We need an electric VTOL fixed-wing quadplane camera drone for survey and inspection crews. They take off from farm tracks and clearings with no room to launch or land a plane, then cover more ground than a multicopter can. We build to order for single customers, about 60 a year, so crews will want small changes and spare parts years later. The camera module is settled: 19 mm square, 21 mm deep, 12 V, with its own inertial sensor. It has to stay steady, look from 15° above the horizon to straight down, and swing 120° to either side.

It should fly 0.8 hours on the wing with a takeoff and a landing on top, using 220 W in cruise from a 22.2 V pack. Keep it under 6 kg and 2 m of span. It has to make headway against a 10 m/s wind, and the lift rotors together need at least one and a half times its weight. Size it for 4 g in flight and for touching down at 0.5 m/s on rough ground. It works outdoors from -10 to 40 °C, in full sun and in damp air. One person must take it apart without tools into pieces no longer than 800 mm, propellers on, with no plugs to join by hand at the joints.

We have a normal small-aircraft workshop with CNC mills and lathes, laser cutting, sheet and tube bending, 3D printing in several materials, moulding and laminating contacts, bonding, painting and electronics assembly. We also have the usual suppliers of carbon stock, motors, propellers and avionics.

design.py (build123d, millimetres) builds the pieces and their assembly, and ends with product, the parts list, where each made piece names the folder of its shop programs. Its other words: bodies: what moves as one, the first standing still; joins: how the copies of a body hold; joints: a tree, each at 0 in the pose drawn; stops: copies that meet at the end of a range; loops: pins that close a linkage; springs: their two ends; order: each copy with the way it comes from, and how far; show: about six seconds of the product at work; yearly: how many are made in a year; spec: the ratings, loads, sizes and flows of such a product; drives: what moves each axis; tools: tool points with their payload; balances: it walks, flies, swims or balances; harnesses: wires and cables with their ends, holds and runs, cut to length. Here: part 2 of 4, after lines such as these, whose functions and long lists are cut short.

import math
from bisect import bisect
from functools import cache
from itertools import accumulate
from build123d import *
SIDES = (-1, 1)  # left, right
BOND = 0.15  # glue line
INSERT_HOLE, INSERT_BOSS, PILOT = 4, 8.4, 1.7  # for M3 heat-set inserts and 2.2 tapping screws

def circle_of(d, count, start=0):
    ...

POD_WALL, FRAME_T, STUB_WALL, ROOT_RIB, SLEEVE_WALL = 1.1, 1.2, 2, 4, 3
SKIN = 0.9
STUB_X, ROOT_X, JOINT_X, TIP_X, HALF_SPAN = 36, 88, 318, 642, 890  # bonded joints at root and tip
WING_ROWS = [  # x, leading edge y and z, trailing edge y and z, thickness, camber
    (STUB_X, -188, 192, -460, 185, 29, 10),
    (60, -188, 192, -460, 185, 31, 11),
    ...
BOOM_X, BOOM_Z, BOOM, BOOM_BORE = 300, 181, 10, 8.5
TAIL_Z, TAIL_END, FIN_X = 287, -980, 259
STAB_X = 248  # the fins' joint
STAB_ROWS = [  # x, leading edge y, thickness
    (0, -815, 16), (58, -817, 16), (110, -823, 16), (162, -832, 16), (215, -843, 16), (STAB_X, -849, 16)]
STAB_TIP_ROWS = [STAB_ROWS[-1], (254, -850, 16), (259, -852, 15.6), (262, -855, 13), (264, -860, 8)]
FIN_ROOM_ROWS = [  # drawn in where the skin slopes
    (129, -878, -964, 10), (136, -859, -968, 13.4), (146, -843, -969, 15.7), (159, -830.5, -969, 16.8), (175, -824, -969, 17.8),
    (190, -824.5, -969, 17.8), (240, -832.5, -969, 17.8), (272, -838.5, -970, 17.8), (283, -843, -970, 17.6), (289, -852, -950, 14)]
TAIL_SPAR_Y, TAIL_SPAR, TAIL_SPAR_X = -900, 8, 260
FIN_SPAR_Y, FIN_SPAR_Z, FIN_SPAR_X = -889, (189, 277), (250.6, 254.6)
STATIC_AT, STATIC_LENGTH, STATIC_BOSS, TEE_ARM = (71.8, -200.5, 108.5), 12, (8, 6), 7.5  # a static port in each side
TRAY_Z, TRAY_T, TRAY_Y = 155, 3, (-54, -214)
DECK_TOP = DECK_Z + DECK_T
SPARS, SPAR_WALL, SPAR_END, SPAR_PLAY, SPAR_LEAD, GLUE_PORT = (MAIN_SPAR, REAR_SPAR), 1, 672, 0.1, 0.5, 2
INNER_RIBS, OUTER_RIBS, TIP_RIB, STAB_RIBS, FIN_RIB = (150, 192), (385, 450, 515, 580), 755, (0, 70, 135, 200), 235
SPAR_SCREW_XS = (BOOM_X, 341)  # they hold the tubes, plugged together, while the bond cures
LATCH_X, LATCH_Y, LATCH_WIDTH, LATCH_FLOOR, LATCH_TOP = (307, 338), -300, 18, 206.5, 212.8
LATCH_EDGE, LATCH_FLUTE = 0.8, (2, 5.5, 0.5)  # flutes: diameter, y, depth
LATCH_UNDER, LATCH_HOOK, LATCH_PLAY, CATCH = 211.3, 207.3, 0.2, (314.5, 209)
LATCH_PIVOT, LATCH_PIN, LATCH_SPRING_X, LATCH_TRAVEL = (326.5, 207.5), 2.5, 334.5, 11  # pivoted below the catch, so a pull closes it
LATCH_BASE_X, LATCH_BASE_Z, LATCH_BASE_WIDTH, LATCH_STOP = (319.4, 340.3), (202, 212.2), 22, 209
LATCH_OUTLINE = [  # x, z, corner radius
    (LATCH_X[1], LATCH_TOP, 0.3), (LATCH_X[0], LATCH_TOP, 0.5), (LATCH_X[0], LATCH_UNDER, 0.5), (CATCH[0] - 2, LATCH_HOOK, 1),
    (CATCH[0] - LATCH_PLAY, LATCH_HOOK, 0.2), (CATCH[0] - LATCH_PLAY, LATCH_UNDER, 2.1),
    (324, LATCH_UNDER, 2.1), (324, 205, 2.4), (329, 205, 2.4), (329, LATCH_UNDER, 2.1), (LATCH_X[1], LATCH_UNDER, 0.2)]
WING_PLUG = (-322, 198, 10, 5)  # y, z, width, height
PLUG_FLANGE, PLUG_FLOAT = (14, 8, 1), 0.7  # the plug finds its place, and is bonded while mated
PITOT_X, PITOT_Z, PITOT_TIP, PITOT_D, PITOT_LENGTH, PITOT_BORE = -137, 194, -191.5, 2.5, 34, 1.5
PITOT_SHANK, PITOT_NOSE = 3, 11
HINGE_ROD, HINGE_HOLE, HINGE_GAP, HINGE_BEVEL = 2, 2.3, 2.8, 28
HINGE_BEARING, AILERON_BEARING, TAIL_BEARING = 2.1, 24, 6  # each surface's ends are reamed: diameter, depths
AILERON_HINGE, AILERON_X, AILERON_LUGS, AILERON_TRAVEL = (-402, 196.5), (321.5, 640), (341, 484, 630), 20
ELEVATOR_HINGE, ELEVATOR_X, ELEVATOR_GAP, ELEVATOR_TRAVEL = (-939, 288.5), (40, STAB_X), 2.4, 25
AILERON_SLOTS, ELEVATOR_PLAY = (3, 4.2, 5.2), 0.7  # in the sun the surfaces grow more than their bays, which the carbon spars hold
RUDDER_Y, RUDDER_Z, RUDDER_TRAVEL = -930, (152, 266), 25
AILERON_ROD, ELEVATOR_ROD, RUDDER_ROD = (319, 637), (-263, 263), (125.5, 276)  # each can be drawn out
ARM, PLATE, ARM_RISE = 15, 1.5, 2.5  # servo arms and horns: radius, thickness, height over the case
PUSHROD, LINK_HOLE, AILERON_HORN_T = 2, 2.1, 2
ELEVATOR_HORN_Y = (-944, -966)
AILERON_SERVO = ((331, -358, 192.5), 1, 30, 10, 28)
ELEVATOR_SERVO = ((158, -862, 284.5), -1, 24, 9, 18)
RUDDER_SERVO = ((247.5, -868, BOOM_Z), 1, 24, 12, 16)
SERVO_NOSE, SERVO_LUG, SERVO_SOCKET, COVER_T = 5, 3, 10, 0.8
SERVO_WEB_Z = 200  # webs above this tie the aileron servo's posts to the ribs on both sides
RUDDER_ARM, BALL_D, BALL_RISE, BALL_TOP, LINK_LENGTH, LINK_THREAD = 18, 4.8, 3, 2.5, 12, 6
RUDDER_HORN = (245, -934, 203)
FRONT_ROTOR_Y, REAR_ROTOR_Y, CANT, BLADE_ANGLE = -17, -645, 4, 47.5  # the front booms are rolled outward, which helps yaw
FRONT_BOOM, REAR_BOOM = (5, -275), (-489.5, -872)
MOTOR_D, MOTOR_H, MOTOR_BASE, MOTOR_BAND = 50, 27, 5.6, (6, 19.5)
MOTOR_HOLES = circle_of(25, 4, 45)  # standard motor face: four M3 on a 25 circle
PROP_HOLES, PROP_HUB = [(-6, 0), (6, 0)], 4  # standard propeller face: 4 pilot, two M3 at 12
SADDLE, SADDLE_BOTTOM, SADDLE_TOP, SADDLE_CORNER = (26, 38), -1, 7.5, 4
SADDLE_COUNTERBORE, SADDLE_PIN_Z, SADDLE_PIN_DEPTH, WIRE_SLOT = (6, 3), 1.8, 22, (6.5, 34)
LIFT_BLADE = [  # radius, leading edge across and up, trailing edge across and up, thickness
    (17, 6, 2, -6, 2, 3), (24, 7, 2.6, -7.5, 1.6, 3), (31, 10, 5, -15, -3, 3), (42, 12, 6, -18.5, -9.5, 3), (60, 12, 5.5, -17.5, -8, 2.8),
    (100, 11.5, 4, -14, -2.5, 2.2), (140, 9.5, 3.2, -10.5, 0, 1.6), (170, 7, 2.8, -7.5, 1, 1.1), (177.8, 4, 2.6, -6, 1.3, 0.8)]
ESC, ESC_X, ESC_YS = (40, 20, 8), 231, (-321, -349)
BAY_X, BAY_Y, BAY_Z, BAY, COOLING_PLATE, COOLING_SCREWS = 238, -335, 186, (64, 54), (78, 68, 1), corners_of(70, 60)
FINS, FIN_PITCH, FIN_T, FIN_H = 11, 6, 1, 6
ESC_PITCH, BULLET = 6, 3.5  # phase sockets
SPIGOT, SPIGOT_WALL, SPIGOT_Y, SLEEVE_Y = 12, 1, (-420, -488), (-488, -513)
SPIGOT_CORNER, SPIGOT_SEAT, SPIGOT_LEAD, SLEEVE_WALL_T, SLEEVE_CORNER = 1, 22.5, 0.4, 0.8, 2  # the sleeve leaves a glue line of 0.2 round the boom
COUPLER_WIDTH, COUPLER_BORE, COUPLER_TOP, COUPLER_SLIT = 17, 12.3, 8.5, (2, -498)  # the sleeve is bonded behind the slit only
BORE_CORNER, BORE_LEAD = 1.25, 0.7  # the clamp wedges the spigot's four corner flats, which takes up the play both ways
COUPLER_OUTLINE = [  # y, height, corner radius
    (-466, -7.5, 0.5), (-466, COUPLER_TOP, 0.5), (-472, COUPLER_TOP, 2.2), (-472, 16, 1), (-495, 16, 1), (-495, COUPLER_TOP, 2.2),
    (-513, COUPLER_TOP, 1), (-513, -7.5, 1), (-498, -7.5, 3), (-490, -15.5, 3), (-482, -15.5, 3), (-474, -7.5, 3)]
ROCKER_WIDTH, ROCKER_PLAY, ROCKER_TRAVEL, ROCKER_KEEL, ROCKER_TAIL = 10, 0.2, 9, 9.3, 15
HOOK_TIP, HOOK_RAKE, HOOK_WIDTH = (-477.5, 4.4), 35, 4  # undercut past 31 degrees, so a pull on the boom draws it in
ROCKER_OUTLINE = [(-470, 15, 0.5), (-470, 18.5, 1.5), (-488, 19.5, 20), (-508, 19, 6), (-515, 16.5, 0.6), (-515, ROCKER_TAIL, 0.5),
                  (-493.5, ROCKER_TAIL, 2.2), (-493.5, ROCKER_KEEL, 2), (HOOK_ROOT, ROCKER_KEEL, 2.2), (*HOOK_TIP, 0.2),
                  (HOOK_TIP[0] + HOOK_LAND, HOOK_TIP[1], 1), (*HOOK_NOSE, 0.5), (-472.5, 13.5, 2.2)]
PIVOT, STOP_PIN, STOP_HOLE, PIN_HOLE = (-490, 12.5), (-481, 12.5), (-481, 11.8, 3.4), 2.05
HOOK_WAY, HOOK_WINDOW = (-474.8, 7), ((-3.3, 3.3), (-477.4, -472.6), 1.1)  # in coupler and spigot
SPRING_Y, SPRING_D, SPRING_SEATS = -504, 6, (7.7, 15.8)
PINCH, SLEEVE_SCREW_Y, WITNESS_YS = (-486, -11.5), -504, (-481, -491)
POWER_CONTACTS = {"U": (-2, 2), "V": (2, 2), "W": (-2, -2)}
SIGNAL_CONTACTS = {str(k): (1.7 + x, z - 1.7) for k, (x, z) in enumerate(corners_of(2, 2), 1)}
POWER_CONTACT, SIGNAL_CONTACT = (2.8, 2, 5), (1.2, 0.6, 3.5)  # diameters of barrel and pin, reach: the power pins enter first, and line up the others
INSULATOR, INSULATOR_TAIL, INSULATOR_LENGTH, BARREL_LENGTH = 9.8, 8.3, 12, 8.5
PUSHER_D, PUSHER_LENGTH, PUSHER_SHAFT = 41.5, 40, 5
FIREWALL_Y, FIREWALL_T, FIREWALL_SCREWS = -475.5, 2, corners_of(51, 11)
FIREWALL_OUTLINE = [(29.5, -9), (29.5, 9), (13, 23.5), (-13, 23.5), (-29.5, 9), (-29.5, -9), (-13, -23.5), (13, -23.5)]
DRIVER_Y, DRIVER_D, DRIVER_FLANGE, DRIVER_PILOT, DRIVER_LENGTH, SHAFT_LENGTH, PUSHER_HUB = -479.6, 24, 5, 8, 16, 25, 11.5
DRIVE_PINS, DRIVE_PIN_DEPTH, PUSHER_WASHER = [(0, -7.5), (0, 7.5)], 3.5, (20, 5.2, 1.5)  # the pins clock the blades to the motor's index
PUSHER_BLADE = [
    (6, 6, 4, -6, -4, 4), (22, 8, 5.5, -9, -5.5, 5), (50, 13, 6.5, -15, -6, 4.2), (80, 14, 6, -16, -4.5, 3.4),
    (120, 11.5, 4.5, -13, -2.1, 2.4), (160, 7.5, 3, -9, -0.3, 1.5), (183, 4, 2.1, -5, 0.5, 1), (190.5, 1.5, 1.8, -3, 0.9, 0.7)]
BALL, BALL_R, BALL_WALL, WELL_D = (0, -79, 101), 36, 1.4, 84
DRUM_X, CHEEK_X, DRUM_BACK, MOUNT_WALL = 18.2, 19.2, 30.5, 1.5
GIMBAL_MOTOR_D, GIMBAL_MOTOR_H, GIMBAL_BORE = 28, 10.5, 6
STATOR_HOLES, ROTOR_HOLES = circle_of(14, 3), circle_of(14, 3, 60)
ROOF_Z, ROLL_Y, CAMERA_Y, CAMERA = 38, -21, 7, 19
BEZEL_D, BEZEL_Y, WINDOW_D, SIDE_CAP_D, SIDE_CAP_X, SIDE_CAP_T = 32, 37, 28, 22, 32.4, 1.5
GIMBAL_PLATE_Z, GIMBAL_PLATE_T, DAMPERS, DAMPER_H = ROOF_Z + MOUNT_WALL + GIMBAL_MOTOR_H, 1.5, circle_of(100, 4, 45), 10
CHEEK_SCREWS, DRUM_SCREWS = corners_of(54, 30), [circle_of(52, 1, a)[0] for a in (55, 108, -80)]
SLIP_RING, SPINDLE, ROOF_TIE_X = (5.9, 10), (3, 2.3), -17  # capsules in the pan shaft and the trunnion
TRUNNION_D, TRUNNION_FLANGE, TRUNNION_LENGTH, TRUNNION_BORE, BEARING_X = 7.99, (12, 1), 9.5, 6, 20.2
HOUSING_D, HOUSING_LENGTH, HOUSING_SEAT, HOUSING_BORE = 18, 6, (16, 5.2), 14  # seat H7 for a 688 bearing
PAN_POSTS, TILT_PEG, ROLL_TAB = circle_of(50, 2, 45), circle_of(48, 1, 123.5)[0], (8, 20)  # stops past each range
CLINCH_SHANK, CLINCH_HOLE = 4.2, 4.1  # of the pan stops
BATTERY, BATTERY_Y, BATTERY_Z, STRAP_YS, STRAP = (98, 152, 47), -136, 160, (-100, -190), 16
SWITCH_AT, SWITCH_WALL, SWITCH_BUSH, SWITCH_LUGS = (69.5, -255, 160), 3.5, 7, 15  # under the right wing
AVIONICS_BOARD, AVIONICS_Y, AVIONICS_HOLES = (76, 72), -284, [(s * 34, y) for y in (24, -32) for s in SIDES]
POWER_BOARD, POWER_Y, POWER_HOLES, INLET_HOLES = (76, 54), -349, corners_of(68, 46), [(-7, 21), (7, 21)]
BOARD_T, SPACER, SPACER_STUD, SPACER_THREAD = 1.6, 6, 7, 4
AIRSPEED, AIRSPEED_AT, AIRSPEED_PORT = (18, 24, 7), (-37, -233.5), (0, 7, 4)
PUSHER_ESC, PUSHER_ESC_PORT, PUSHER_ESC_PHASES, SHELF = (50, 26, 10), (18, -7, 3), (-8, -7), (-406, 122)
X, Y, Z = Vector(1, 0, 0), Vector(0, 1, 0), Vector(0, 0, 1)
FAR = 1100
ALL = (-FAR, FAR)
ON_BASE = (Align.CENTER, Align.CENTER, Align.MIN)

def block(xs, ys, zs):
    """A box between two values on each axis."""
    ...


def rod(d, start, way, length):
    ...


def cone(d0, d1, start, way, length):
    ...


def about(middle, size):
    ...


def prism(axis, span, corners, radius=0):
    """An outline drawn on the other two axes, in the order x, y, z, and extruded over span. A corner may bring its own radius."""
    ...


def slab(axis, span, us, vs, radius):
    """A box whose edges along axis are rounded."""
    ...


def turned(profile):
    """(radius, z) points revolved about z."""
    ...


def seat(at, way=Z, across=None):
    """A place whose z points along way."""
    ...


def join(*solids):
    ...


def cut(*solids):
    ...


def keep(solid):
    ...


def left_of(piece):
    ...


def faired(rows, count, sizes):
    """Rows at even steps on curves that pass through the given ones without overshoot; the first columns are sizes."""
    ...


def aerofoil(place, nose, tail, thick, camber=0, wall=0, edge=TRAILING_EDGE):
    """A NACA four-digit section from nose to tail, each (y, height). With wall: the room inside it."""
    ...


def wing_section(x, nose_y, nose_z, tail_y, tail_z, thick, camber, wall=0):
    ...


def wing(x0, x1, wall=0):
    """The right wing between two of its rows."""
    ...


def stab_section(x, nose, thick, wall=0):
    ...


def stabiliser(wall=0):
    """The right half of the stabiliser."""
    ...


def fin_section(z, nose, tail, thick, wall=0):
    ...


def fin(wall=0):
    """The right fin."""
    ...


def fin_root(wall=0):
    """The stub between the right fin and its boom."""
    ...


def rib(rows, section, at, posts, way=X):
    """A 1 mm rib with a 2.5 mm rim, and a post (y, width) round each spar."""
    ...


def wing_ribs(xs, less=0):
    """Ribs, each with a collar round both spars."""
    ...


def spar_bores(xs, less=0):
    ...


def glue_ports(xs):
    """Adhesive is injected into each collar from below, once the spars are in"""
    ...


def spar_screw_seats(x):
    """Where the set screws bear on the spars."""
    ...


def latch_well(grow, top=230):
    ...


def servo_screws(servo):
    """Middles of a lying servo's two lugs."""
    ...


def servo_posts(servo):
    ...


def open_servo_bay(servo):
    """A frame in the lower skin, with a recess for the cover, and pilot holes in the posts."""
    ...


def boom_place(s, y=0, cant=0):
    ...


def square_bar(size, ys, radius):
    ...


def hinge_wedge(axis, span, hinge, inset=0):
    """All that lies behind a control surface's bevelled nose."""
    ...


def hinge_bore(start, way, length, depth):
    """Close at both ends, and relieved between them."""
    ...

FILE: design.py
@cache
def make_right_outer_wing():
    (hinge_y, hinge_z), (plug_y, plug_z, plug_w, plug_h) = AILERON_HINGE, WING_PLUG
    with BuildPart() as room:
        join(wing(JOINT_X, TIP_X, SKIN))
        cut(block((0, JOINT_X + 1.2), ALL, ALL), block(ALL, (hinge_y + HINGE_GAP + 1, -FAR), ALL), *wing_ribs((*OUTER_RIBS, TIP_X - 1)))
        cut(*(block((0, JOINT_X + 4), about(y, d + 1), ALL) for y, _, d, _ in SPARS))
        cut(latch_well(BOND + 1).translate(Y * LATCH_Y), block((0, JOINT_X + 3), about(plug_y, PLUG_FLANGE[0] + 7), about(plug_z, PLUG_FLANGE[1] + 4)), *servo_posts(AILERON_SERVO))
        cut(*(block((0, OUTER_RIBS[0] + 0.5), about(y, FRAME_T), (SERVO_WEB_Z, FAR)) for _, y, _ in servo_screws(AILERON_SERVO)))
        cut(*(rod(6.4, Vector(p) - Z, Z, 20) for p in spar_screw_seats(SPAR_SCREW_XS[1])))
    with BuildPart() as part:
        join(wing(JOINT_X, TIP_X))
        cut(room.part, block(ALL, (hinge_y + HINGE_GAP, -FAR), ALL), *spar_bores((0, FAR), 2 * SPAR_WALL))
        cut(latch_well(BOND).translate(Y * LATCH_Y), block((0, LATCH_PIVOT[0]), about(LATCH_Y, LATCH_WIDTH + 0.6), (LATCH_UNDER - 0.5, FAR)), *glue_ports(OUTER_RIBS))
        join(*(slab("x", about(x, 2.4), (hinge_y + HINGE_GAP + 2, hinge_y - 2.2), about(hinge_z, 4.4), 2.1) for x in AILERON_LUGS))
        cut(rod(HINGE_HOLE, (0, hinge_y, hinge_z), X, FAR))
        cut(*(block((0, JOINT_X + depth + BOND), about(plug_y, w + 2 * PLUG_FLOAT), about(plug_z, h + 2 * PLUG_FLOAT)) for w, h, depth in ((plug_w, plug_h, 4), PLUG_FLANGE)))
        cut(*(rod(3, Vector(p) - Z, Z, 20) for p in spar_screw_seats(SPAR_SCREW_XS[1])))
        open_servo_bay(AILERON_SERVO)
    return part.part


def make_left_outer_wing():
    return left_of(make_right_outer_wing())


@cache
def make_right_wing_tip():
    with BuildPart() as room:
        join(wing(TIP_X, HALF_SPAN, SKIN))
        cut(*wing_ribs((TIP_X, SPAR_END - 4), 2 * SPAR_WALL), rib(WING_ROWS, wing_section, TIP_RIB, [(-340, 6)]))
    with BuildPart() as part:
        join(wing(TIP_X, HALF_SPAN))
        cut(room.part, *spar_bores((0, SPAR_END + 0.5), 2 * SPAR_WALL))
    return part.part


def make_left_wing_tip():
    return left_of(make_right_wing_tip())


def horn_inlay(grow):
    x = AILERON_X[0]
    return prism("z", (150, 230), [(x - grow, -409 + grow), (x + 10.5 + grow, -409 + grow), (x + 10.5 + grow, -437 - grow), (x + 4 + grow, -447 - grow), (x - grow, -447 - grow)])


@cache
def make_right_aileron():
    y, z = AILERON_HINGE
    with BuildPart() as room:
        join(wing(JOINT_X, TIP_X, SKIN))
        keep(hinge_wedge("x", (AILERON_X[0] + 12, AILERON_X[1] - 1), AILERON_HINGE, SKIN))
        cut(*(block(about(x, 9), (y - 7.5, FAR), ALL) for x in AILERON_LUGS))
    with BuildPart() as part:
        join(wing(JOINT_X, TIP_X))
        keep(hinge_wedge("x", AILERON_X, AILERON_HINGE))
        cut(room.part, horn_inlay(BOND), *hinge_bore((AILERON_X[0], y, z), X, AILERON_X[1] - AILERON_X[0], AILERON_BEARING))
        cut(*(block(about(x, width), (y - 6.5, FAR), ALL) for x, width in zip(AILERON_LUGS, AILERON_SLOTS)))  # the first lug locates it
        cut(*(slab("x", xs, (-411, -421), (190.2, 194.4), 2) for xs in ((AILERON_X[0], AILERON_X[0] + 13), (AILERON_X[1] - 2, FAR))))  # powder escapes
    return part.part


def make_left_aileron():
    return left_of(make_right_aileron())


def arm_span(servo):
    """Where a lying servo's arm and its horn lie along x."""
    return servo[0][0] - ARM_RISE - PLATE, servo[0][0] - ARM_RISE


@cache
def make_right_aileron_horn():
    y, z = AILERON_HINGE[0], AILERON_HINGE[1] - ARM
    x = arm_span(AILERON_SERVO)[0]
    with BuildPart() as part:
        join(wing(JOINT_X, TIP_X))
        keep(horn_inlay(0))
        join(prism("x", (x, x + AILERON_HORN_T), [(y + 3, z + 3, 2.5), (y + 3, z - 4, 2.5), (y - 32, 186.5), (y - 32, 189), (y - 7, 189), (y - 7, 186, 1)]))
        cut(rod(LINK_HOLE, (0, y, z), X, FAR))
    return part.part


def make_left_aileron_horn():
    return left_of(make_right_aileron_horn())


def make_wing_latch():
    """A sprung lever: its hook rides over the inner wing's catch and drops behind it, and a finger lifts its tip."""
    d, y, depth = LATCH_FLUTE
    with BuildPart() as part:
        join(prism("y", about(0, LATCH_WIDTH), LATCH_OUTLINE))
        for s in SIDES:  # bevels and grip flutes
            edge = s * LATCH_WIDTH / 2
            cut(prism("x", ALL, [(edge - s * LATCH_EDGE, LATCH_TOP), (edge, LATCH_TOP), (edge, LATCH_TOP - LATCH_EDGE)]), rod(d, (0, s * y, LATCH_TOP + d / 2 - depth), X, FAR))
        cut(latch_pin_hole(0.05))
    return part.part


def latch_pin_hole(play):
    return rod(LATCH_PIN + play, (LATCH_PIVOT[0], -LATCH_BASE_WIDTH, LATCH_PIVOT[1]), Y, 2 * LATCH_BASE_WIDTH)


LATCH_SPRING_SEATS = (LATCH_UNDER - SPRING_SEATS[1] + SPRING_SEATS[0], LATCH_UNDER)


def make_latch_base():
    """Bonded in behind the outer wing's root rib; it stops the lever at both ends."""
    (x0, x1), inside = LATCH_BASE_X, about(0, LATCH_WIDTH + 0.4)
    with BuildPart() as part:
        join(latch_well(0, LATCH_BASE_Z[1]))
        chamfer(part.edges().group_by(Axis.Z)[0], 0.5)
        cut(block((0, x0 + 3), inside, (LATCH_UNDER, FAR)), block((x0 + 2, x1 - 1.2), inside, (LATCH_STOP, FAR)),
            block((x0 + 2, LATCH_SPRING_X - 4.2), inside, (LATCH_SPRING_SEATS[0], FAR)))
        cut(rod(SPRING_D + 0.5, (LATCH_SPRING_X, 0, LATCH_SPRING_SEATS[0]), Z, 10), latch_pin_hole(0.1))
    return part.part


def make_pitot_holder():
    rows = [(-202, 2.5, 2.5), (-204.5, 4, 3.4), (-207, 8, 5.2), (-210, 13.5, 8.5), (-214, 13, 11), (-219, 8, 12)]  # y, half width, half height
    with BuildPart() as part:
        for y, half, high in rows:
            with BuildSketch(Plane((PITOT_X, y, PITOT_Z), x_dir=X, z_dir=-Y)):
                Ellipse(half + 0.01, high)
        loft()
        cut(wing(ROOT_X, JOINT_X).mirror(Plane.YZ).translate(Y * BOND), rod(PITOT_SHANK + 2 * BOND, (PITOT_X, PITOT_TIP, PITOT_Z), -Y, PITOT_LENGTH))
    return part.part


def make_pitot_tube():
    bore, nose, shank = PITOT_BORE / 2, PITOT_D / 2, PITOT_SHANK / 2
    with BuildPart() as part:
        join(turned([(bore, 0), (nose - 0.2, 0), (nose, -1), (nose, 0.5 - PITOT_NOSE), (shank, -PITOT_NOSE), (shank, -PITOT_LENGTH), (bore, -PITOT_LENGTH)]))
    return part.part


def make_static_port():
    return ring(PITOT_SHANK, PITOT_BORE, STATIC_LENGTH)


def make_cooling_plate():
    with BuildPart() as part:
        with BuildSketch():
            RectangleRounded(*COOLING_PLATE[:2], 4)
            with Locations(*COOLING_SCREWS):
                Circle(1.3, mode=Mode.SUBTRACT)
        extrude(amount=COOLING_PLATE[2])
        with BuildSketch():
            with GridLocations(FIN_PITCH, 0, FINS, 1):
                Rectangle(FIN_T, COOLING_PLATE[1])
        extrude(amount=-FIN_H)
    return part.part


# ---------------------------------------------------------------- tail

@cache
def make_right_stabiliser():
    y, z = ELEVATOR_HINGE
    strip = ELEVATOR_X[0] - ELEVATOR_GAP
    with BuildPart() as room:
        join(stabiliser(SKIN))
        cut(block((strip - 1, FAR), (y + HINGE_GAP + 1, -FAR), ALL), block((strip - 8, FAR), about(y, 5), ALL), *servo_posts(ELEVATOR_SERVO))
        for x in (*STAB_RIBS, STAB_X - 1):
            cut(rib(STAB_ROWS, stab_section, x, [(TAIL_SPAR_Y, 14)]), block((x - 1.5, x + 2.5), about(TAIL_SPAR_Y, TAIL_SPAR + 2.6), ALL))
    with BuildPart() as part:
        join(stabiliser())
        cut(room.part, block((strip, FAR), (y + HINGE_GAP, -FAR), ALL))
        join(rod(4.2, (strip, y, z), X, ELEVATOR_GAP - ELEVATOR_PLAY))  # thrust boss
        cut(rod(TAIL_SPAR + 2 * BOND, (0, TAIL_SPAR_Y, TAIL_Z), X, FAR), rod(HINGE_HOLE, (0, y, z), X, FAR))
        open_servo_bay(ELEVATOR_SERVO)
    return part.part


def make_left_stabiliser():
    return left_of(make_right_stabiliser())


@cache
def make_right_elevator():
    (y, z), (x0, x1), (h0, h1) = ELEVATOR_HINGE, ELEVATOR_X, arm_span(ELEVATOR_SERVO)
    with BuildPart() as room:
        join(stabiliser(SKIN))
        keep(hinge_wedge("x", (x0 + 1, x1 - 1), ELEVATOR_HINGE, SKIN))
        cut(block((h0 - 1.2, h1 + 1.2), ALL, ALL), *(block(about(x, 10), (y - 2.5, FAR), ALL) for x in ELEVATOR_X))
    with BuildPart() as part:
        join(stabiliser())
        keep(hinge_wedge("x", (x0, FAR), ELEVATOR_HINGE))
        cut(room.part, *hinge_bore((x0, y, z), X, x1 - x0, TAIL_BEARING), block((h0 - BOND, h1 + BOND), (ELEVATOR_HORN_Y[0] + BOND, ELEVATOR_HORN_Y[1] - BOND), ALL))
        cut(*(slab("x", about(x, 4), (y - 4, y - 12), about(TAIL_Z, 4.2), 2) for x in ELEVATOR_X))  # powder escapes
    return part.part


def make_left_elevator():
    return left_of(make_right_elevator())


def make_elevator_horn():
    """Drawn flat about the hinge: x forward, y up."""
    front, rear = (y - ELEVATOR_HINGE[0] for y in ELEVATOR_HORN_Y)
    with BuildPart() as part:
        join(prism("z", (0, PLATE), [(front, 3.6, 0.5), (rear, 1.2, 0.5), (rear, -5, 2), (3, -ARM - 5, 2.8), (3, 2 - ARM, 2.8), (front, -8, 2)]))
        cut(rod(LINK_HOLE, (0, -ARM, 0), Z, PLATE))
    return part.part


RUDDER_SERVO_SCREWS = [RUDDER_SERVO[0][1] + u for u in (-SERVO_NOSE - SERVO_LUG, RUDDER_SERVO[2] - SERVO_NOSE + SERVO_LUG)]


@cache
def make_right_fin():
    (servo_x, servo_y, servo_z), _, length, thick, height = RUDDER_SERVO
    (hinge_y, hinge_z), (z0, z1), lug_x = ELEVATOR_HINGE, RUDDER_Z, servo_x + 3.5
    case_ys = (servo_y - SERVO_NOSE - 0.2, servo_y + length - SERVO_NOSE + 0.2)
    with BuildPart() as room:
        join(fin(SKIN), fin_root(SKIN + 0.1) & block((263, BOOM_X + BOOM / 2 - 1), ALL, ALL))
        cut(block(ALL, (RUDDER_Y + HINGE_GAP + 1, -FAR), (z0 - 3.4, FAR)), block(about(FIN_X, 4.4), about(RUDDER_Y, 4.4), ALL))
        cut(block((BOOM_X - BOOM / 2 - 1.8, FAR), (0, REAR_BOOM[1]), ALL), rib(FIN_ROOM_ROWS, fin_section, FIN_RIB, [(FIN_SPAR_Y, 4)], Z))
        cut(block((0, FIN_SPAR_X[1] + 1), about(FIN_SPAR_Y, 3.2), (FIN_SPAR_Z[0] - 1, FAR)), block(ALL, about(TAIL_SPAR_Y, TAIL_SPAR + 3), (TAIL_Z - 6, FAR)))
        cut(block((0, lug_x + 3), (-838, -902), about(servo_z, thick + 4)), *(rod(5, (0, y, servo_z), X, lug_x + 6.5) for y in RUDDER_SERVO_SCREWS))
    with BuildPart() as part:
        join(fin(), fin_root(), Solid.make_loft([stab_section(*row) for row in STAB_TIP_ROWS]))
        cut(room.part, block(ALL, (RUDDER_Y + HINGE_GAP, -FAR), (z0 - 2.4, z1 + 0.3)), block((0, STAB_X + ELEVATOR_GAP), (hinge_y + HINGE_GAP, -FAR), ALL))
        join(rod(4.2, (FIN_X, RUDDER_Y, z0 - 2.4), Z, 2.1), rod(4.2, (STAB_X + ELEVATOR_PLAY, hinge_y, hinge_z), X, ELEVATOR_GAP - ELEVATOR_PLAY))  # thrust bosses
        cut(rod(HINGE_HOLE, (FIN_X, RUDDER_Y, 0), Z, RUDDER_ROD[1]), rod(HINGE_HOLE, (0, hinge_y, hinge_z), X, FAR))
        cut(slab("z", (0, RUDDER_ROD[0] + 2.7), about(FIN_X, 3.6), about(RUDDER_Y, 9), 1.5))  # pliers take the rod here
        cut(rod(TAIL_SPAR + 2 * BOND, (0, TAIL_SPAR_Y, TAIL_Z), X, TAIL_SPAR_X + 0.3), slab("x", (0, FIN_X), (-862, -884), about(TAIL_Z - 1, 9), 4))
        cut(block((-BOOM / 2 - BOND, BOOM), (0, REAR_BOOM[1]), about(0, BOOM + 2 * BOND)).moved(boom_place(1)))
        cut(block((0, FIN_SPAR_X[1]), about(FIN_SPAR_Y, 1 + 2 * BOND), (FIN_SPAR_Z[0] - BOND, FIN_SPAR_Z[1] + BOND)))
        # the servo's seat, its pocket and the trough behind it
        cut(block((0, lug_x), (-840, -881), about(servo_z, thick + 1)), block((0, servo_x + height + 0.3), case_ys, about(servo_z, thick + 0.4)))
        cut(slab("x", (0, lug_x + 2), (-880, -900), about(servo_z, thick + 1), 2), *(rod(PILOT, (0, y, servo_z), X, lug_x + 7) for y in RUDDER_SERVO_SCREWS))
        cut(rod(4, (FIN_X, -945, 120), Z, 12))  # drain and powder escape
    return part.part


def make_left_fin():
    return left_of(make_right_fin())


def rudder_horn_prism(grow, xs):
    """About the link's screw: y forward, z up."""
    return prism("x", xs, [(2.6 + grow, 5 + grow), (-23 - grow, 1 + grow), (-23 - grow, -1 - grow), (2.6 + grow, -5 - grow)])


@cache
def make_right_rudder():
    (z0, z1), at = RUDDER_Z, (0, *RUDDER_HORN[1:])
    with BuildPart() as room:
        join(fin(SKIN))
        keep(hinge_wedge("z", (z0 + 1, z1 - 1), (RUDDER_Y, FIN_X), SKIN))
        cut(block(ALL, ALL, about(at[2], 12.4)), *(block(ALL, (RUDDER_Y - 2.5, FAR), about(z, 10)) for z in RUDDER_Z))
    with BuildPart() as part:
        join(fin())
        keep(hinge_wedge("z", RUDDER_Z, (RUDDER_Y, FIN_X)))
        cut(room.part, *hinge_bore((FIN_X, RUDDER_Y, z0), Z, z1 - z0, TAIL_BEARING), rudder_horn_prism(BOND, (0, FIN_X - 2.2)).translate(at))
        cut(rod(3 + 2 * BOND, (0, at[1] - 8, at[2]), X, FIN_X + 2))
        cut(*(slab("z", about(z, 4), about(FIN_X, 4.2), (RUDDER_Y - 4, RUDDER_Y - 14), 2) for z in RUDDER_Z))  # powder escapes
    return part.part


def make_left_rudder():
    return left_of(make_right_rudder())


def make_rudder_horn():
    """x runs from the ball's seat into the rudder."""
    base = FIN_X - 2.2 - RUDDER_HORN[0]
    with BuildPart() as part:
        join(rudder_horn_prism(0, (0, base)))
        keep(prism("z", (-6, 6), [(0, 3), (0, -3), (base - 2, -23), (base, -23), (base, 3)]))
        join(rod(3, (base, -8, 0), X, 4))
        cut(rod(PILOT, (0, 0, 0), X, 9))
    return part.part


def hinge_rod(span):
    with BuildPart() as part:
        Cylinder(HINGE_ROD / 2, span[1] - span[0], align=ON_BASE)
    return part.part


def make_aileron_hinge_rod():
    return hinge_rod(AILERON_ROD)


def make_elevator_hinge_rod():
    return hinge_rod(ELEVATOR_ROD)


def make_rudder_hinge_rod():
    return hinge_rod(RUDDER_ROD)


def link_balls(servo, hinge):
    """Middles of the balls on a lying servo's arm and on its horn."""
    return tuple(Vector(arm_span(servo)[0] - BALL_RISE, y, z - ARM) for y, z in (servo[0][1:], hinge))


AILERON_BALLS, ELEVATOR_BALLS = link_balls(AILERON_SERVO, AILERON_HINGE), link_balls(ELEVATOR_SERVO, ELEVATOR_HINGE)
RUDDER_BALLS = (Vector(arm_span(RUDDER_SERVO)[0] - BALL_RISE, RUDDER_SERVO[0][1], BOOM_Z - RUDDER_ARM), Vector(RUDDER_HORN) - X * BALL_RISE)
AILERON_PUSHROD, ELEVATOR_PUSHROD, RUDDER_PUSHROD = ((b - a).length - 2 * (LINK_LENGTH - LINK_THREAD) for a, b in (AILERON_BALLS, ELEVATOR_BALLS, RUDDER_BALLS))


def make_aileron_pushrod():
    return disc(PUSHROD, AILERON_PUSHROD)


def make_elevator_pushrod():
    return disc(PUSHROD, ELEVATOR_PUSHROD)


def make_rudder_pushrod():
    return disc(PUSHROD, RUDDER_PUSHROD)


# ---------------------------------------------------------------- booms

CHANNEL = BOOM + 0.2


def make_motor_saddle():
    """Bonded over the boom, and pinned through it."""
    with BuildPart() as part:
        with BuildSketch(Plane.XY.offset(SADDLE_BOTTOM)):
            RectangleRounded(*SADDLE, SADDLE_CORNER)
            SlotOverall(WIRE_SLOT[1], WIRE_SLOT[0], rotation=90, mode=Mode.SUBTRACT)
        extrude(amount=SADDLE_TOP - SADDLE_BOTTOM)
        Box(CHANNEL, 2 * SADDLE[1], BOOM, mode=Mode.SUBTRACT)
        with Locations(*(seat((x, y, SADDLE_BOTTOM), -Z) for x, y in MOTOR_HOLES)):
            CounterBoreHole(1.7, SADDLE_COUNTERBORE[0] / 2, SADDLE_COUNTERBORE[1])
        cut(rod(PIN_HOLE, (SADDLE[0] / 2, 0, SADDLE_PIN_Z), -X, SADDLE_PIN_DEPTH))
    return part.part


def octagon(size, corner, ys):
    """A square bar along y with flats on its corners."""
    a, b = size / 2, size / 2 - corner
    return prism("y", ys, [(a, -b), (a, b), (b, a), (-b, a), (-a, b), (-a, -b), (-b, -a), (b, -a)])


def make_boom_spigot():
    (front, rear), bore = SPIGOT_Y, about(0, SPIGOT - 2 * SPIGOT_WALL)
    with BuildPart() as part:
        join(octagon(SPIGOT, SPIGOT_CORNER, (rear, rear + SPIGOT_SEAT)))
        chamfer(part.edges().group_by(Axis.Y)[0], SPIGOT_LEAD)
        add(block(about(0, SPIGOT), (front, rear + SPIGOT_SEAT), about(0, SPIGOT)))
        cut(block(bore, ALL, bore), slab("z", (0, SPIGOT), *HOOK_WINDOW))
    return part.part


def make_boom_sleeve():
    with BuildPart() as part:
        join(square_bar(SPIGOT, SLEEVE_Y, SLEEVE_CORNER))
        cut(square_bar(SPIGOT - 2 * SLEEVE_WALL_T, ALL, SLEEVE_CORNER - SLEEVE_WALL_T), cross_hole(PIN_HOLE, SLEEVE_SCREW_Y, 0))
    return part.part


def contact_bores():
    return [rod(size[0] + 0.1, (x, -20, z), Y, 40) for size, places in ((POWER_CONTACT, POWER_CONTACTS), (SIGNAL_CONTACT, SIGNAL_CONTACTS)) for x, z in places.values()]


def make_boom_socket():
    """The halves meet at y = 0."""
    with BuildPart() as part:
        add([square_bar(INSULATOR, (0, BARREL_LENGTH), 1), square_bar(INSULATOR_TAIL, (0, INSULATOR_LENGTH), 0.6)])
        cut(*contact_bores())
    return part.part

def make_boom_plug():
    with BuildPart() as part:
        add([square_bar(INSULATOR, (REAR_BOOM[0] - SLEEVE_Y[0], 0), 1), square_bar(INSULATOR_TAIL, (-INSULATOR_LENGTH, 0), 0.6)])
        cut(*contact_bores())
    return part.part


def cross_hole(d, y, z):
    return rod(d, (-COUPLER_WIDTH, y, z), X, 2 * COUPLER_WIDTH)


def make_boom_coupler():
    slit, slit_end = COUPLER_SLIT
    with BuildPart() as part:
        join(prism("x", about(0, COUPLER_WIDTH), COUPLER_OUTLINE))
        cut(octagon(COUPLER_BORE, BORE_CORNER, ALL))
        chamfer(part.faces().sort_by(Axis.Y)[-1].inner_wires()[0].edges(), BORE_LEAD)
        cut(block(about(0, ROCKER_WIDTH + ROCKER_PLAY), ALL, (COUPLER_TOP, FAR)))
        cut(block(about(0, slit), (0, slit_end), (0, -FAR)), slab("z", (-20, 0), about(0, COUPLER_BORE - 0.2), about(slit_end, slit), slit / 2 - 0.01))  # a T, so that the cheeks can close
        cut(cross_hole(PIN_HOLE, *PIVOT), cross_hole(PIN_HOLE, *STOP_PIN), cross_hole(3.4, *PINCH), cross_hole(2, SLEEVE_SCREW_Y, 0))
        cut(*(cross_hole(2.5, y, 0) for y in WITNESS_YS))
        cut(rod(HOOK_WAY[1], (0, HOOK_WAY[0], 0), Z, 20), rod(SPRING_D + 0.5, (0, SPRING_Y, SPRING_SEATS[0]), Z, 5))
    return part.part


def make_coupler_rocker():
    with BuildPart() as part:
        join(prism("x", about(0, ROCKER_WIDTH), ROCKER_OUTLINE))
        cut(cross_hole(PIN_HOLE, *PIVOT), cross_hole(STOP_HOLE[2], *STOP_HOLE[:2]))
        cut(*(block((s * HOOK_WIDTH / 2, s * ROCKER_WIDTH), ALL, (0, ROCKER_KEEL)) for s in SIDES), rod(SPRING_D + 0.5, (0, SPRING_Y, 0), Z, SPRING_SEATS[1]))
    return part.part


def ring(outside, bore, length):
    with BuildPart() as part:
        Cylinder(outside / 2, length, align=ON_BASE)
        Cylinder(bore / 2, length, align=ON_BASE, mode=Mode.SUBTRACT)
    return part.part


SPRING_WIRE = 0.7


def make_rocker_spring():
    return ring(SPRING_D, SPRING_D - 2 * SPRING_WIRE, SPRING_SEATS[1] - SPRING_SEATS[0])


def spar_tube(d, length):
    """Its mouths are countersunk."""
    with BuildPart() as part:
        join(ring(d, d - 2 * SPAR_WALL, length))
        chamfer(part.edges().filter_by(GeomType.CIRCLE).group_by(SortBy.RADIUS)[0], SPAR_LEAD)
    return part.part


def outer_spar(spar):
    """Ground to slide in its joiner."""
    d = spar[2] - 2 * SPAR_WALL
    with BuildPart() as part:
        join(ring(d - SPAR_PLAY, d - 2 * SPAR_WALL, SPAR_END - JOINT_X + spar[3]))
        chamfer(part.edges().filter_by(GeomType.CIRCLE).group_by(SortBy.RADIUS)[-1], SPAR_LEAD)
    return part.part


def make_fin_spar():
    with BuildPart() as part:
        Box(FIN_SPAR_X[1] - FIN_SPAR_X[0], 1, FIN_SPAR_Z[1] - FIN_SPAR_Z[0], align=ON_BASE)
    return part.part


def boom(ys, rotor_y, to_wing):
    with BuildPart() as part:
        join(square_bar(BOOM, ys, 1))
        cut(square_bar(BOOM_BORE, ALL, 0.5), cross_hole(PIN_HOLE, rotor_y, SADDLE_PIN_Z))
        cut(slab("z", (0, BOOM), about(0, WIRE_SLOT[0]), about(rotor_y + 11 * to_wing, 16), 3))  # port of the motor's leads
    return part.part


def make_front_boom():
    return boom(FRONT_BOOM, FRONT_ROTOR_Y, -1)


def make_rear_boom():
    with BuildPart() as part:
        join(boom(REAR_BOOM, REAR_ROTOR_Y, 1))
        cut(cross_hole(PIN_HOLE, SLEEVE_SCREW_Y, 0))  # the coupler's set screws pin it through the sleeve
    return part.part


# ---------------------------------------------------------------- pusher

FIREWALL_VENTS = [(0, 0, 10), *((x, y, 8) for x, y in circle_of(28, 4))]


def make_firewall():
    with BuildPart() as part:
        join(prism("z", (0, FIREWALL_T), FIREWALL_OUTLINE, 5))
        with Locations(*FIREWALL_SCREWS, *MOTOR_HOLES):
            Hole(1.7)
        cut(*(rod(d, (x, y, 0), Z, FIREWALL_T) for x, y, d in FIREWALL_VENTS))
    return part.part


def make_propeller_driver():
    flange, pilot, bore = DRIVER_D / 2, DRIVER_PILOT / 2 - 0.015, PUSHER_SHAFT / 2
    with BuildPart() as part:
        join(turned([(bore, 0), (flange, 0), (flange, DRIVER_FLANGE - 0.4), (flange - 0.4, DRIVER_FLANGE), (pilot, DRIVER_FLANGE),
                     (pilot, DRIVER_LENGTH - 0.5), (pilot - 0.5, DRIVER_LENGTH), (bore, DRIVER_LENGTH)]))
        cut(rod(3, (0, 0, DRIVER_FLANGE / 2), X, DRIVER_D), *(rod(PIN_HOLE, (x, y, DRIVER_FLANGE), -Z, DRIVE_PIN_DEPTH) for x, y in DRIVE_PINS))
    return part.part


# ---------------------------------------------------------------- gimbal

def turret(r):
    """A half ball under a cylinder."""
    return (Solid.make_sphere(r, angle2=0) + rod(2 * r, (0, 0, 0), Z, ROOF_Z)).rotate(Axis.Z, 90)


def cheek():
    """The right cheek's shell, with the recess of its cap."""
    with BuildPart() as part:
        join(turret(BALL_R))
        cut(turret(BALL_R - BALL_WALL).cut(*(block((x - 3, FAR), about(y, 6), (ROOF_Z - 8, FAR)) for x, y in CHEEK_SCREWS[2:]), rod(SIDE_CAP_D + 3, (DRUM_X + GIMBAL_MOTOR_H, 0, 0), X, 10)))
        cut(block((-FAR, CHEEK_X), ALL, ALL), rod(SIDE_CAP_D + 0.3, (SIDE_CAP_X, 0, 0), X, 10))
        cut(*(rod(PILOT, (x, y, ROOF_Z), -Z, 8) for x, y in CHEEK_SCREWS[2:]))
    return part.part


def make_drive_cheek():
    with BuildPart() as part:
        join(cheek())
        cut(rod(SIDE_CAP_D - 2.6, (DRUM_X + GIMBAL_MOTOR_H + MOUNT_WALL, 0, 0), X, 10), *(rod(2.3, (0, v, -u), X, 40) for u, v in STATOR_HOLES))
        cut(rod(2.5, (0, 21, -13), X, 40))  # breather
    return part.part


def make_idle_cheek():
    with BuildPart() as part:
        join(cheek().mirror(Plane.YZ))
        join(turret(BALL_R - 0.7) & block((-BEARING_X, -BEARING_X - 1.4), ALL, (-12, 10)), rod(HOUSING_D + 3, (-BEARING_X, 0, 0), -X, HOUSING_LENGTH + 1))  # the web's edges stop the tilt
        cut(rod(HOUSING_D + 2 * BOND, (0, 0, 0), -X, BEARING_X + HOUSING_LENGTH), rod(SPINDLE[0] + 2 * BOND, (0, 0, 0), -X, 40))
        cut(rod(SIDE_CAP_D - 2.6, (-BEARING_X - HOUSING_LENGTH - 1, 0, 0), -X, 20))
        cut(block((-BEARING_X - HOUSING_LENGTH - 1, 1.4 - SIDE_CAP_X), (-4, 4), (0, 14)), rod(2.5, (-22, 21, -13), -X, 20))  # wire way, breather
    return part.part


def make_bearing_housing():
    r, bore, (seat_d, depth) = HOUSING_D / 2, HOUSING_BORE / 2, HOUSING_SEAT
    with BuildPart() as part:
        join(turned([(seat_d / 2 + 0.3, 0), (r, 0), (r, -HOUSING_LENGTH), (bore, -HOUSING_LENGTH), (bore, -depth), (seat_d / 2, -depth), (seat_d / 2, -0.3)]))
    return part.part


def make_side_cap():
    with BuildPart() as part:
        Cylinder(SIDE_CAP_D / 2, SIDE_CAP_T, align=ON_BASE)
    return part.part


def drum_body(wall=0):
    """The ball's middle, relieved where it passes under the roof's wires."""
    def ray(angle, r):
        return circle_of(2 * r, 1, angle)[0]
    relief = prism("x", (-30, 30), [(0, 0), *(ray(a, 70) for a in (50 - 2.5 * wall, 125, 200 + 2.5 * wall))]) - rod(2 * (DRUM_BACK - wall), (-40, 0, 0), X, 80)
    return Solid.make_sphere(BALL_R - wall, Plane(origin=(0, 0, 0), x_dir=Z, z_dir=X)) - relief


def make_camera_drum():
    inside = DRUM_X - MOUNT_WALL
    with BuildPart() as room:
        join(drum_body(BALL_WALL))
        cut(block((inside, FAR), ALL, ALL), block(ALL, (ROLL_Y, ROLL_Y - MOUNT_WALL), ALL), *(rod(7.6, (-20, y, z), X, 10) for y, z in DRUM_SCREWS))
        cut(*(rod(6, (-20, 1.15 * y, 1.15 * z), X, 10) for y, z in DRUM_SCREWS))
    with BuildPart() as part:
        join(drum_body(), rod(BEZEL_D, (0, 25, 0), Y, BEZEL_Y - 25), slab("y", (-30, -39.5), (-11, 11), (-8, 8), 3).rotate(Axis.X, 39))  # bezel, rear boss
        keep(block((-inside, DRUM_X), ALL, ALL))
        cut(room.part, rod(WINDOW_D - 4, (0, 20, 0), Y, 20), rod(WINDOW_D + 0.6, (0, BEZEL_Y - 1.5, 0), Y, 2))
        cut(*(rod(2.3, (0, v, -u), X, 40) for u, v in ROTOR_HOLES), *(rod(1.3, (-20, y, z), X, 9) for y, z in DRUM_SCREWS))
        for u, v in STATOR_HOLES:
            cut(rod(2.3, (v, 0, u), -Y, 40), rod(4.8, (v, ROLL_Y - MOUNT_WALL, u), -Y, 20))
    return part.part


def make_drum_lid():
    with BuildPart() as part:
        join(drum_body())
        keep(block((-DRUM_X, MOUNT_WALL - DRUM_X), ALL, ALL))
        join(rod(4, (-DRUM_X, *TILT_PEG), -X, 3.4))
        cut(rod(8 + 2 * BOND, (0, 0, 0), -X, 40), *(rod(2, (0, y, z), -X, 40) for y, z in DRUM_SCREWS))
    return part.part


def make_trunnion():
    r, bore, (flange, thick) = TRUNNION_D / 2, TRUNNION_BORE / 2, TRUNNION_FLANGE
    with BuildPart() as part:
        join(turned([(bore, 0), (flange / 2, 0), (flange / 2, thick), (r, thick), (r, TRUNNION_LENGTH - 0.3), (r - 0.3, TRUNNION_LENGTH), (bore, TRUNNION_LENGTH)]))
    return part.part


def make_camera_cradle():
    back, half = ROLL_Y + GIMBAL_MOTOR_H, CAMERA / 2
    with BuildPart() as part:
        join(rod(2 * half + 3, (0, back, 0), Y, MOUNT_WALL))
        join(slab("y", (back, back + MOUNT_WALL), about(0, ROLL_TAB[0]), (0, ROLL_TAB[1]), 1))  # stops on the drum's sides
        join(*(slab("z", (s * half, s * (half + MOUNT_WALL)), (-4, 4), (back, CAMERA_Y + 9), 0.6) for s in SIDES))
        cut(rod(2.3, (0, CAMERA_Y + 5, -20), Z, 40), *(rod(2.3, (v, back, u), Y, MOUNT_WALL) for u, v in ROTOR_HOLES))
    return part.part


def make_gimbal_roof():
    with BuildPart() as part:
        Cylinder(BALL_R, MOUNT_WALL, align=ON_BASE)
        Hole(GIMBAL_BORE / 2 + 1)
        with Locations(*((-v, u) for u, v in ROTOR_HOLES), *CHEEK_SCREWS):
            Hole(1.2)
        with Locations(*((ROOF_TIE_X, s * 3) for s in SIDES)):
            Hole(1.5)
        with Locations(PAN_POSTS[1]):
            Hole(CLINCH_HOLE / 2)
    return part.part


GIMBAL_PLATE_OUTLINE = [(*tuple(Vector(x, y).rotate(Axis.Z, 45 + 90 * k))[:2], r) for k in range(4) for x, y, r in ((55, -5, 4), (55, 5, 4), (10, 10, 10))]


def make_gimbal_plate():
    with BuildPart() as part:
        join(prism("z", (0, GIMBAL_PLATE_T), GIMBAL_PLATE_OUTLINE))
        Hole(SPINDLE[0] / 2 + BOND)
        with Locations(*STATOR_HOLES):
            Hole(1.2)
        with Locations(*DAMPERS):
            Hole(1.7)
        with Locations(Vector(PAN_POSTS[0]).rotate(Axis.Z, -90)):
            Hole(CLINCH_HOLE / 2)
    return part.part


# ---------------------------------------------------------------- boards

def board(size, holes):
    with BuildPart() as part:
        with BuildSketch():
            RectangleRounded(*size, 3)
            with Locations(*holes):
                Circle(1.6, mode=Mode.SUBTRACT)
        extrude(amount=BOARD_T)
    return part.part


def make_power_board():
    with BuildPart() as part:
        join(board(POWER_BOARD, POWER_HOLES))
        with Locations(*INLET_HOLES):
            Hole(2.2)
    return part.part


def make_avionics_board():
    return board(AVIONICS_BOARD, AVIONICS_HOLES)


# ---------------------------------------------------------------- bought units

def toothed(inner, outer, count, share, zs):
    """count sectors between two diameters, each filling its share of the pitch."""
    half = 180 / count * share
    tooth = [circle_of(d, 1, a)[0] for d, a in ((inner, -half), (outer, -half), (outer, half), (inner, half))]
    return [prism("z", zs, tooth).rotate(Axis.Z, 360 * k / count) for k in range(count)]


def winding(d, bore, zs):
    """Twelve wound teeth."""
    with BuildPart() as part:
        join(rod(d, (0, 0, zs[0]), Z, zs[1] - zs[0]), rod(d - 5, (0, 0, zs[0] - 1.5), Z, zs[1] - zs[0] + 3))
        cut(*toothed(bore + 7, d + 2, 12, 0.18, (0, 60)), rod(bore, (0, 0, 0), Z, 60))
    return part.part


def motor_base(d, tube, bore, height):
    with BuildPart() as part:
        join(turned([(bore / 2, 0), (d / 2 - 3, 0), (d / 2, 3.5), (d / 2, MOTOR_BASE), (tube / 2, MOTOR_BASE), (tube / 2, height), (bore / 2, height)]))
        with Locations(*MOTOR_HOLES):
            Hole(1.5)
        cut(*toothed(d - 8, d + 2, 2, 0.14, (1.2, 3.6)))  # cooling slots
    return part.part


def make_lift_magnet_ring():
    z0, z1 = MOTOR_BAND
    with BuildPart() as part:
        join(ring(MOTOR_D, 41.6, z1 - z0).translate(Z * z0))
        cut(*toothed(40, 46.5, 14, 0.2, MOTOR_BAND))  # fourteen magnets
    return part.part


def make_lift_bell():
    r, z = MOTOR_D / 2, MOTOR_BAND[1]
    with BuildPart() as part:
        join(turned([(0, 0.4), (3, 0.4), (3, 1), (1.99, 1), (1.99, 21), (2.8, 21), (2.8, 22), (9, 22), (10, 25), (r - 2, 24.5), (r - 2, z), (r, z),
                     (r, MOTOR_H - 2), (r - 1.2, MOTOR_H - 0.8), (10, MOTOR_H), (1.98, MOTOR_H), (1.98, MOTOR_H + 4.5), (0, MOTOR_H + 4.5)]))
        with Locations(*PROP_HOLES):
            Hole(1.5)
        with PolarLocations(20, 4):
            Hole(1.25)
    return part.part


def make_pusher_base():
    with BuildPart() as part:
        join(motor_base(PUSHER_D, 14, 11, 34))
        cut(*toothed(21, 32, 4, 0.4, (0, MOTOR_BASE)))  # vents, in line with the firewall's
    return part.part


PUSHER_COLLAR = DRIVER_Y - FIREWALL_Y
PUSHER_THREAD = (PUSHER_COLLAR - SHAFT_LENGTH, PUSHER_COLLAR - DRIVER_LENGTH)


def make_pusher_bell():
    """Its shaft runs through driver and propeller, which a nut clamps against its collar."""
    r, top, shaft = PUSHER_D / 2, PUSHER_LENGTH, PUSHER_SHAFT / 2 - 0.01
    collar, (tip, root) = PUSHER_COLLAR, PUSHER_THREAD
    with BuildPart() as part:
        join(turned([(0, tip), (2, tip), (PUSHER_SHAFT / 2, tip + 0.5), (PUSHER_SHAFT / 2, root), (shaft, root), (shaft, collar), (4.5, collar), (4.5, 0), (3.5, 1), (shaft, 1),
                     (shaft, 34), (3.5, 34), (3.5, 36), (17.8, 36), (17.8, 6), (r, 6), (r, top - 4), (r - 5, top), (0, top)]))
        cut(*toothed(34, 39, 14, 0.2, (6, 33)), block((2, 4), (-4, 4), about(collar - DRIVER_FLANGE / 2, 3.4)))  # fourteen magnets; the shaft's flat
        with PolarLocations(11, 6):
            Hole(3.5)
    return part.part


def blades(rows):
    blade = Solid.make_loft([aerofoil(lambda y, z: (r[0], y, z), r[1:3], r[3:5], r[5], 0.03 * (r[1] - r[3]), edge=0.4) for r in faired(rows, 22, 5)])
    return blade, blade.rotate(Axis.Z, 180)


@cache
def make_ccw_propeller():
    with BuildPart() as part:
        join(slab("z", (0, PROP_HUB), (-23, 23), (-7.4, 7.4), 2), *blades(LIFT_BLADE))
        cut(rod(4, (0, 0, -5), Z, 15), *(rod(3.2, (x, y, -5), Z, 15) for x, y in PROP_HOLES))
    return part.part


def make_cw_propeller():
    return left_of(make_ccw_propeller())


def make_pusher_propeller():
    with BuildPart() as part:
        Cylinder(11, PUSHER_HUB)
        join(*blades(PUSHER_BLADE))
        cut(rod(DRIVER_PILOT, (0, 0, -10), Z, 20), cone(DRIVER_PILOT + 1.2, DRIVER_PILOT, (0, 0, PUSHER_HUB / 2), -Z, 0.6))
        cut(*(rod(2.1, (x, y, PUSHER_HUB / 2), -Z, 5) for x, y in DRIVE_PINS))
    return part.part


def servo_case(servo, standing=False):
    """The output stands on z = 0."""
    _, _, length, thick, height = servo
    ends = (-SERVO_NOSE - SERVO_LUG, length - SERVO_NOSE + SERVO_LUG)
    lugs = (ends[0] - 2.6, ends[1] + 2.6)
    with BuildPart() as part:
        join(slab("z", (-height, 0), (-SERVO_NOSE, length - SERVO_NOSE), about(0, thick), 1))
        if standing:
            join(slab("z", (-3.5, -2), lugs, about(0, thick), 1.5))
        else:
            join(slab("y", (-1, 1), lugs, about(-height / 2, 8), 2))
        cut(*(rod(2.4, (x, 0, 0), -Z, 5) if standing else rod(2.4, (x, -2, -height / 2), Y, 4) for x in ends), rod(4, (0, 0, 0), -Z, 6))
        if servo != AILERON_SERVO:  # PicoBlade socket
            cut(block(about(SERVO_SOCKET, 5.3), about(0, 3.4), (-height, 3 - height)))
    return part.part


def servo_output(radius, hole, past):
    """Shaft and arm; the arm points along x."""
    with BuildPart() as part:
        join(turned([(0, -6), (1.97, -6), (1.97, 0.1), (3.2, 0.1), (3.2, ARM_RISE + PLATE), (1.9, ARM_RISE + PLATE), (1.6, ARM_RISE + PLATE + 1), (0, ARM_RISE + PLATE + 1)]))
        join(prism("z", (ARM_RISE, ARM_RISE + PLATE), [(-3.8, -4, 3.4), (radius + past, -2.1, 2), (radius + past, 2.1, 2), (-3.8, 4, 3.4)]))
        cut(rod(hole, (radius, 0, 0), Z, 9), *(rod(1.2, (radius - k * 3.5, 0, 0), Z, 9) for k in (1, 2)))
    return part.part


def make_link_ball():
    with BuildPart() as part:
        Sphere(BALL_D / 2)
        join(cone(4.4, 2.8, (0, 0, -BALL_RISE), Z, 0.7), rod(2.8, (0, 0, BALL_TOP), -Z, BALL_TOP + BALL_RISE - 0.5))
        Hole(1.15)
    return part.part


def make_ball_link():
    """The shank points along x."""
    with BuildPart() as part:
        Cylinder(3.4, 2)
        join(block((0, 6), (-1.6, 1.6), (-1, 1)), rod(3.8, (5.5, 0, 0), X, LINK_LENGTH - 5.5))
        Sphere(BALL_D / 2 + 0.03, mode=Mode.SUBTRACT)
        cut(rod(2, (LINK_LENGTH, 0, 0), -X, LINK_THREAD))
    return part.part


STATOR_SOCKET, STATOR_SOCKETS = 1.7, {"a": -25, "b": 25}  # two JST SH 6 in parallel: height over the base, angles


def make_gimbal_stator():
    with BuildPart() as part:
        join(turned([(4, 0), (GIMBAL_MOTOR_D / 2, 0), (GIMBAL_MOTOR_D / 2, 3.4), (11.7, 3.4), (11.7, 7.2), (4, 7.2)]))
        cut(*(rod(2, (x, y, 0), Z, 3.2) for x, y in STATOR_HOLES))
        cut(*(block((-20, 2.7 - GIMBAL_MOTOR_D / 2), about(0, 7.2), about(STATOR_SOCKET, 3)).rotate(Axis.Z, a) for a in STATOR_SOCKETS.values()))
    return part.part


def make_gimbal_rotor():
    r, bore = GIMBAL_MOTOR_D / 2, GIMBAL_BORE / 2
    with BuildPart() as part:
        join(turned([(bore, 0.3), (3.97, 0.3), (3.97, 7.3), (12, 7.3), (12, 3.8), (r, 3.8), (r, GIMBAL_MOTOR_H), (bore, GIMBAL_MOTOR_H)]))
        cut(*(rod(2, (x, y, 7.3), Z, 4) for x, y in ROTOR_HOLES))
    return part.part


def make_slip_ring():
    with BuildPart() as part:
        Cylinder(SLIP_RING[0] / 2, SLIP_RING[1], align=ON_BASE)
        chamfer(part.edges().filter_by(GeomType.CIRCLE), 0.3)
        cut(rod(SPINDLE[0] + 0.06, (0, 0, 1), Z, SLIP_RING[1]))
    return part.part


def make_slip_ring_spindle():
    with BuildPart() as part:
        join(rod(SPINDLE[0], (0, 0, 1), Z, SLIP_RING[1] + SPINDLE[1] - 1))
    return part.part


def make_camera():
    with BuildPart() as part:
        join(slab("y", (CAMERA_Y, CAMERA_Y + 11), about(0, CAMERA), about(0, CAMERA), 2), rod(14, (0, CAMERA_Y + 11, 0), Y, 10))
        cut(*(rod(2, (0, CAMERA_Y + 5, s * CAMERA / 2), Z * -s, 3.5) for s in SIDES), cone(11, 6, (0, CAMERA_Y + 21, 0), -Y, 1.5))
        cut(block(about(0, 7.2), (CAMERA_Y, CAMERA_Y + 2.7), about(0, 3)))  # JST SH socket
    return part.part


def disc(d, height):
    with BuildPart() as part:
        Cylinder(d / 2, height, align=ON_BASE)
    return part.part


def make_damper():
    with BuildPart() as part:
        join(turned([(0, -4), (1.5, -4), (1.5, 0), (4, 0), (4, 2), (3.2, 5), (4, 8), (4, DAMPER_H), (1.5, DAMPER_H), (1.5, 5), (0, 5)]))
    return part.part


def unit(size, ports=(), radius=2):
    """A cased unit with JST GH sockets (x, y, pins) in its top."""
    with BuildPart() as part:
        with BuildSketch():
            RectangleRounded(*size[:2], radius)
        extrude(amount=size[2])
        chamfer(part.edges().group_by(Axis.Z)[-1], 0.6)
        cut(*(block(about(x, 1.25 * pins + 1.6), about(y, 4.6), (size[2] - 3.2, size[2])) for x, y, pins in ports))
    return part.part


def make_lift_controller():
    with BuildPart() as part:
        join(unit(ESC))
        cut(*(rod(BULLET, (ESC[0] / 2, k * ESC_PITCH, ESC[2] / 2 + 1), -X, 7) for k in (-1, 0, 1)))
    return part.part


def make_pusher_controller():
    (x, y), height = PUSHER_ESC_PHASES, PUSHER_ESC[2]
    with BuildPart() as part:
        join(unit(PUSHER_ESC, [PUSHER_ESC_PORT]))
        cut(block(about(x, 19.3), about(y, 8.3), (height - 8.2, height)))  # MR60 socket
    return part.part


def make_satellite_receiver():
    with BuildPart() as part:
        Cylinder(19, 7, align=ON_BASE)
        Box(25, 25, 11, align=ON_BASE)  # patch antenna
        cut(block(about(0, 9.2), about(8, 4.6), (0, 3.2)))
    return part.part


def make_airspeed_sensor():
    with BuildPart() as part:
        join(unit(AIRSPEED, [AIRSPEED_PORT]), rod(3, (0, -5, AIRSPEED[2]), Z, 5), rod(3, (0, AIRSPEED[1] / 2, STATIC_AT[2] - DECK_TOP), Y, 5))  # total and static pressure
    return part.part


def make_hose_tee():
    with BuildPart() as part:
        Box(5, 5, 2 * (STATIC_AT[2] - DECK_TOP))
        join(rod(3, (-TEE_ARM, 0, 0), X, 2 * TEE_ARM), rod(3, (0, -2, 0), -Y, TEE_ARM - 2))
    return part.part


def make_arming_button():
    with BuildPart() as part:
        join(turned([(0, -10), (4.75, -10), (4.75, 0), (SWITCH_BUSH / 2, 0), (SWITCH_BUSH / 2, 7), (2, 7), (2, 12), (0, 12)]))
        join(*(block(about(s * 2, 2), about(0, 0.6), (-SWITCH_LUGS, -10)) for s in SIDES))
    return part.part


def make_button_nut():
    with BuildPart() as part:
        join(hexagon(10, (0, 2)))
        Hole(SWITCH_BUSH / 2)
    return part.part


BATTERY_PLUG_Z = 31  # high, where fingers reach the plug


def make_battery():
    with BuildPart() as part:
        Box(*BATTERY, align=ON_BASE)
        fillet(part.edges(), 5)
        cut(block((-10.7, 10.7), (-BATTERY[1] / 2, 10.2 - BATTERY[1] / 2), about(BATTERY_PLUG_Z, 10.4)))  # XT90 socket
        join(*(rod(6, (s * 5.5, -BATTERY[1] / 2, BATTERY_PLUG_Z), Y, 11) for s in SIDES))
    return part.part


def make_battery_strap():
    def loop(grow, ys):
        half, bottom, top = BATTERY[0] / 2 + grow, TRAY_Z - grow, BATTERY_Z + BATTERY[2] + grow
        return prism("y", ys, [(-half, bottom, grow), (half, bottom, grow), (half, top, 5 + grow), (-half, top, 5 + grow)])
    with BuildPart() as part:
        join(loop(1, about(0, STRAP)))
        cut(loop(0, ALL))
    return part.part


def joint_socket(width, height, length):
    """Its mouth lies at z = 0."""
    with BuildPart() as part:
        Box(width, height, length, align=ON_BASE)
        Box(width - 2, height - 2, 5.2, align=ON_BASE, mode=Mode.SUBTRACT)
    return part.part
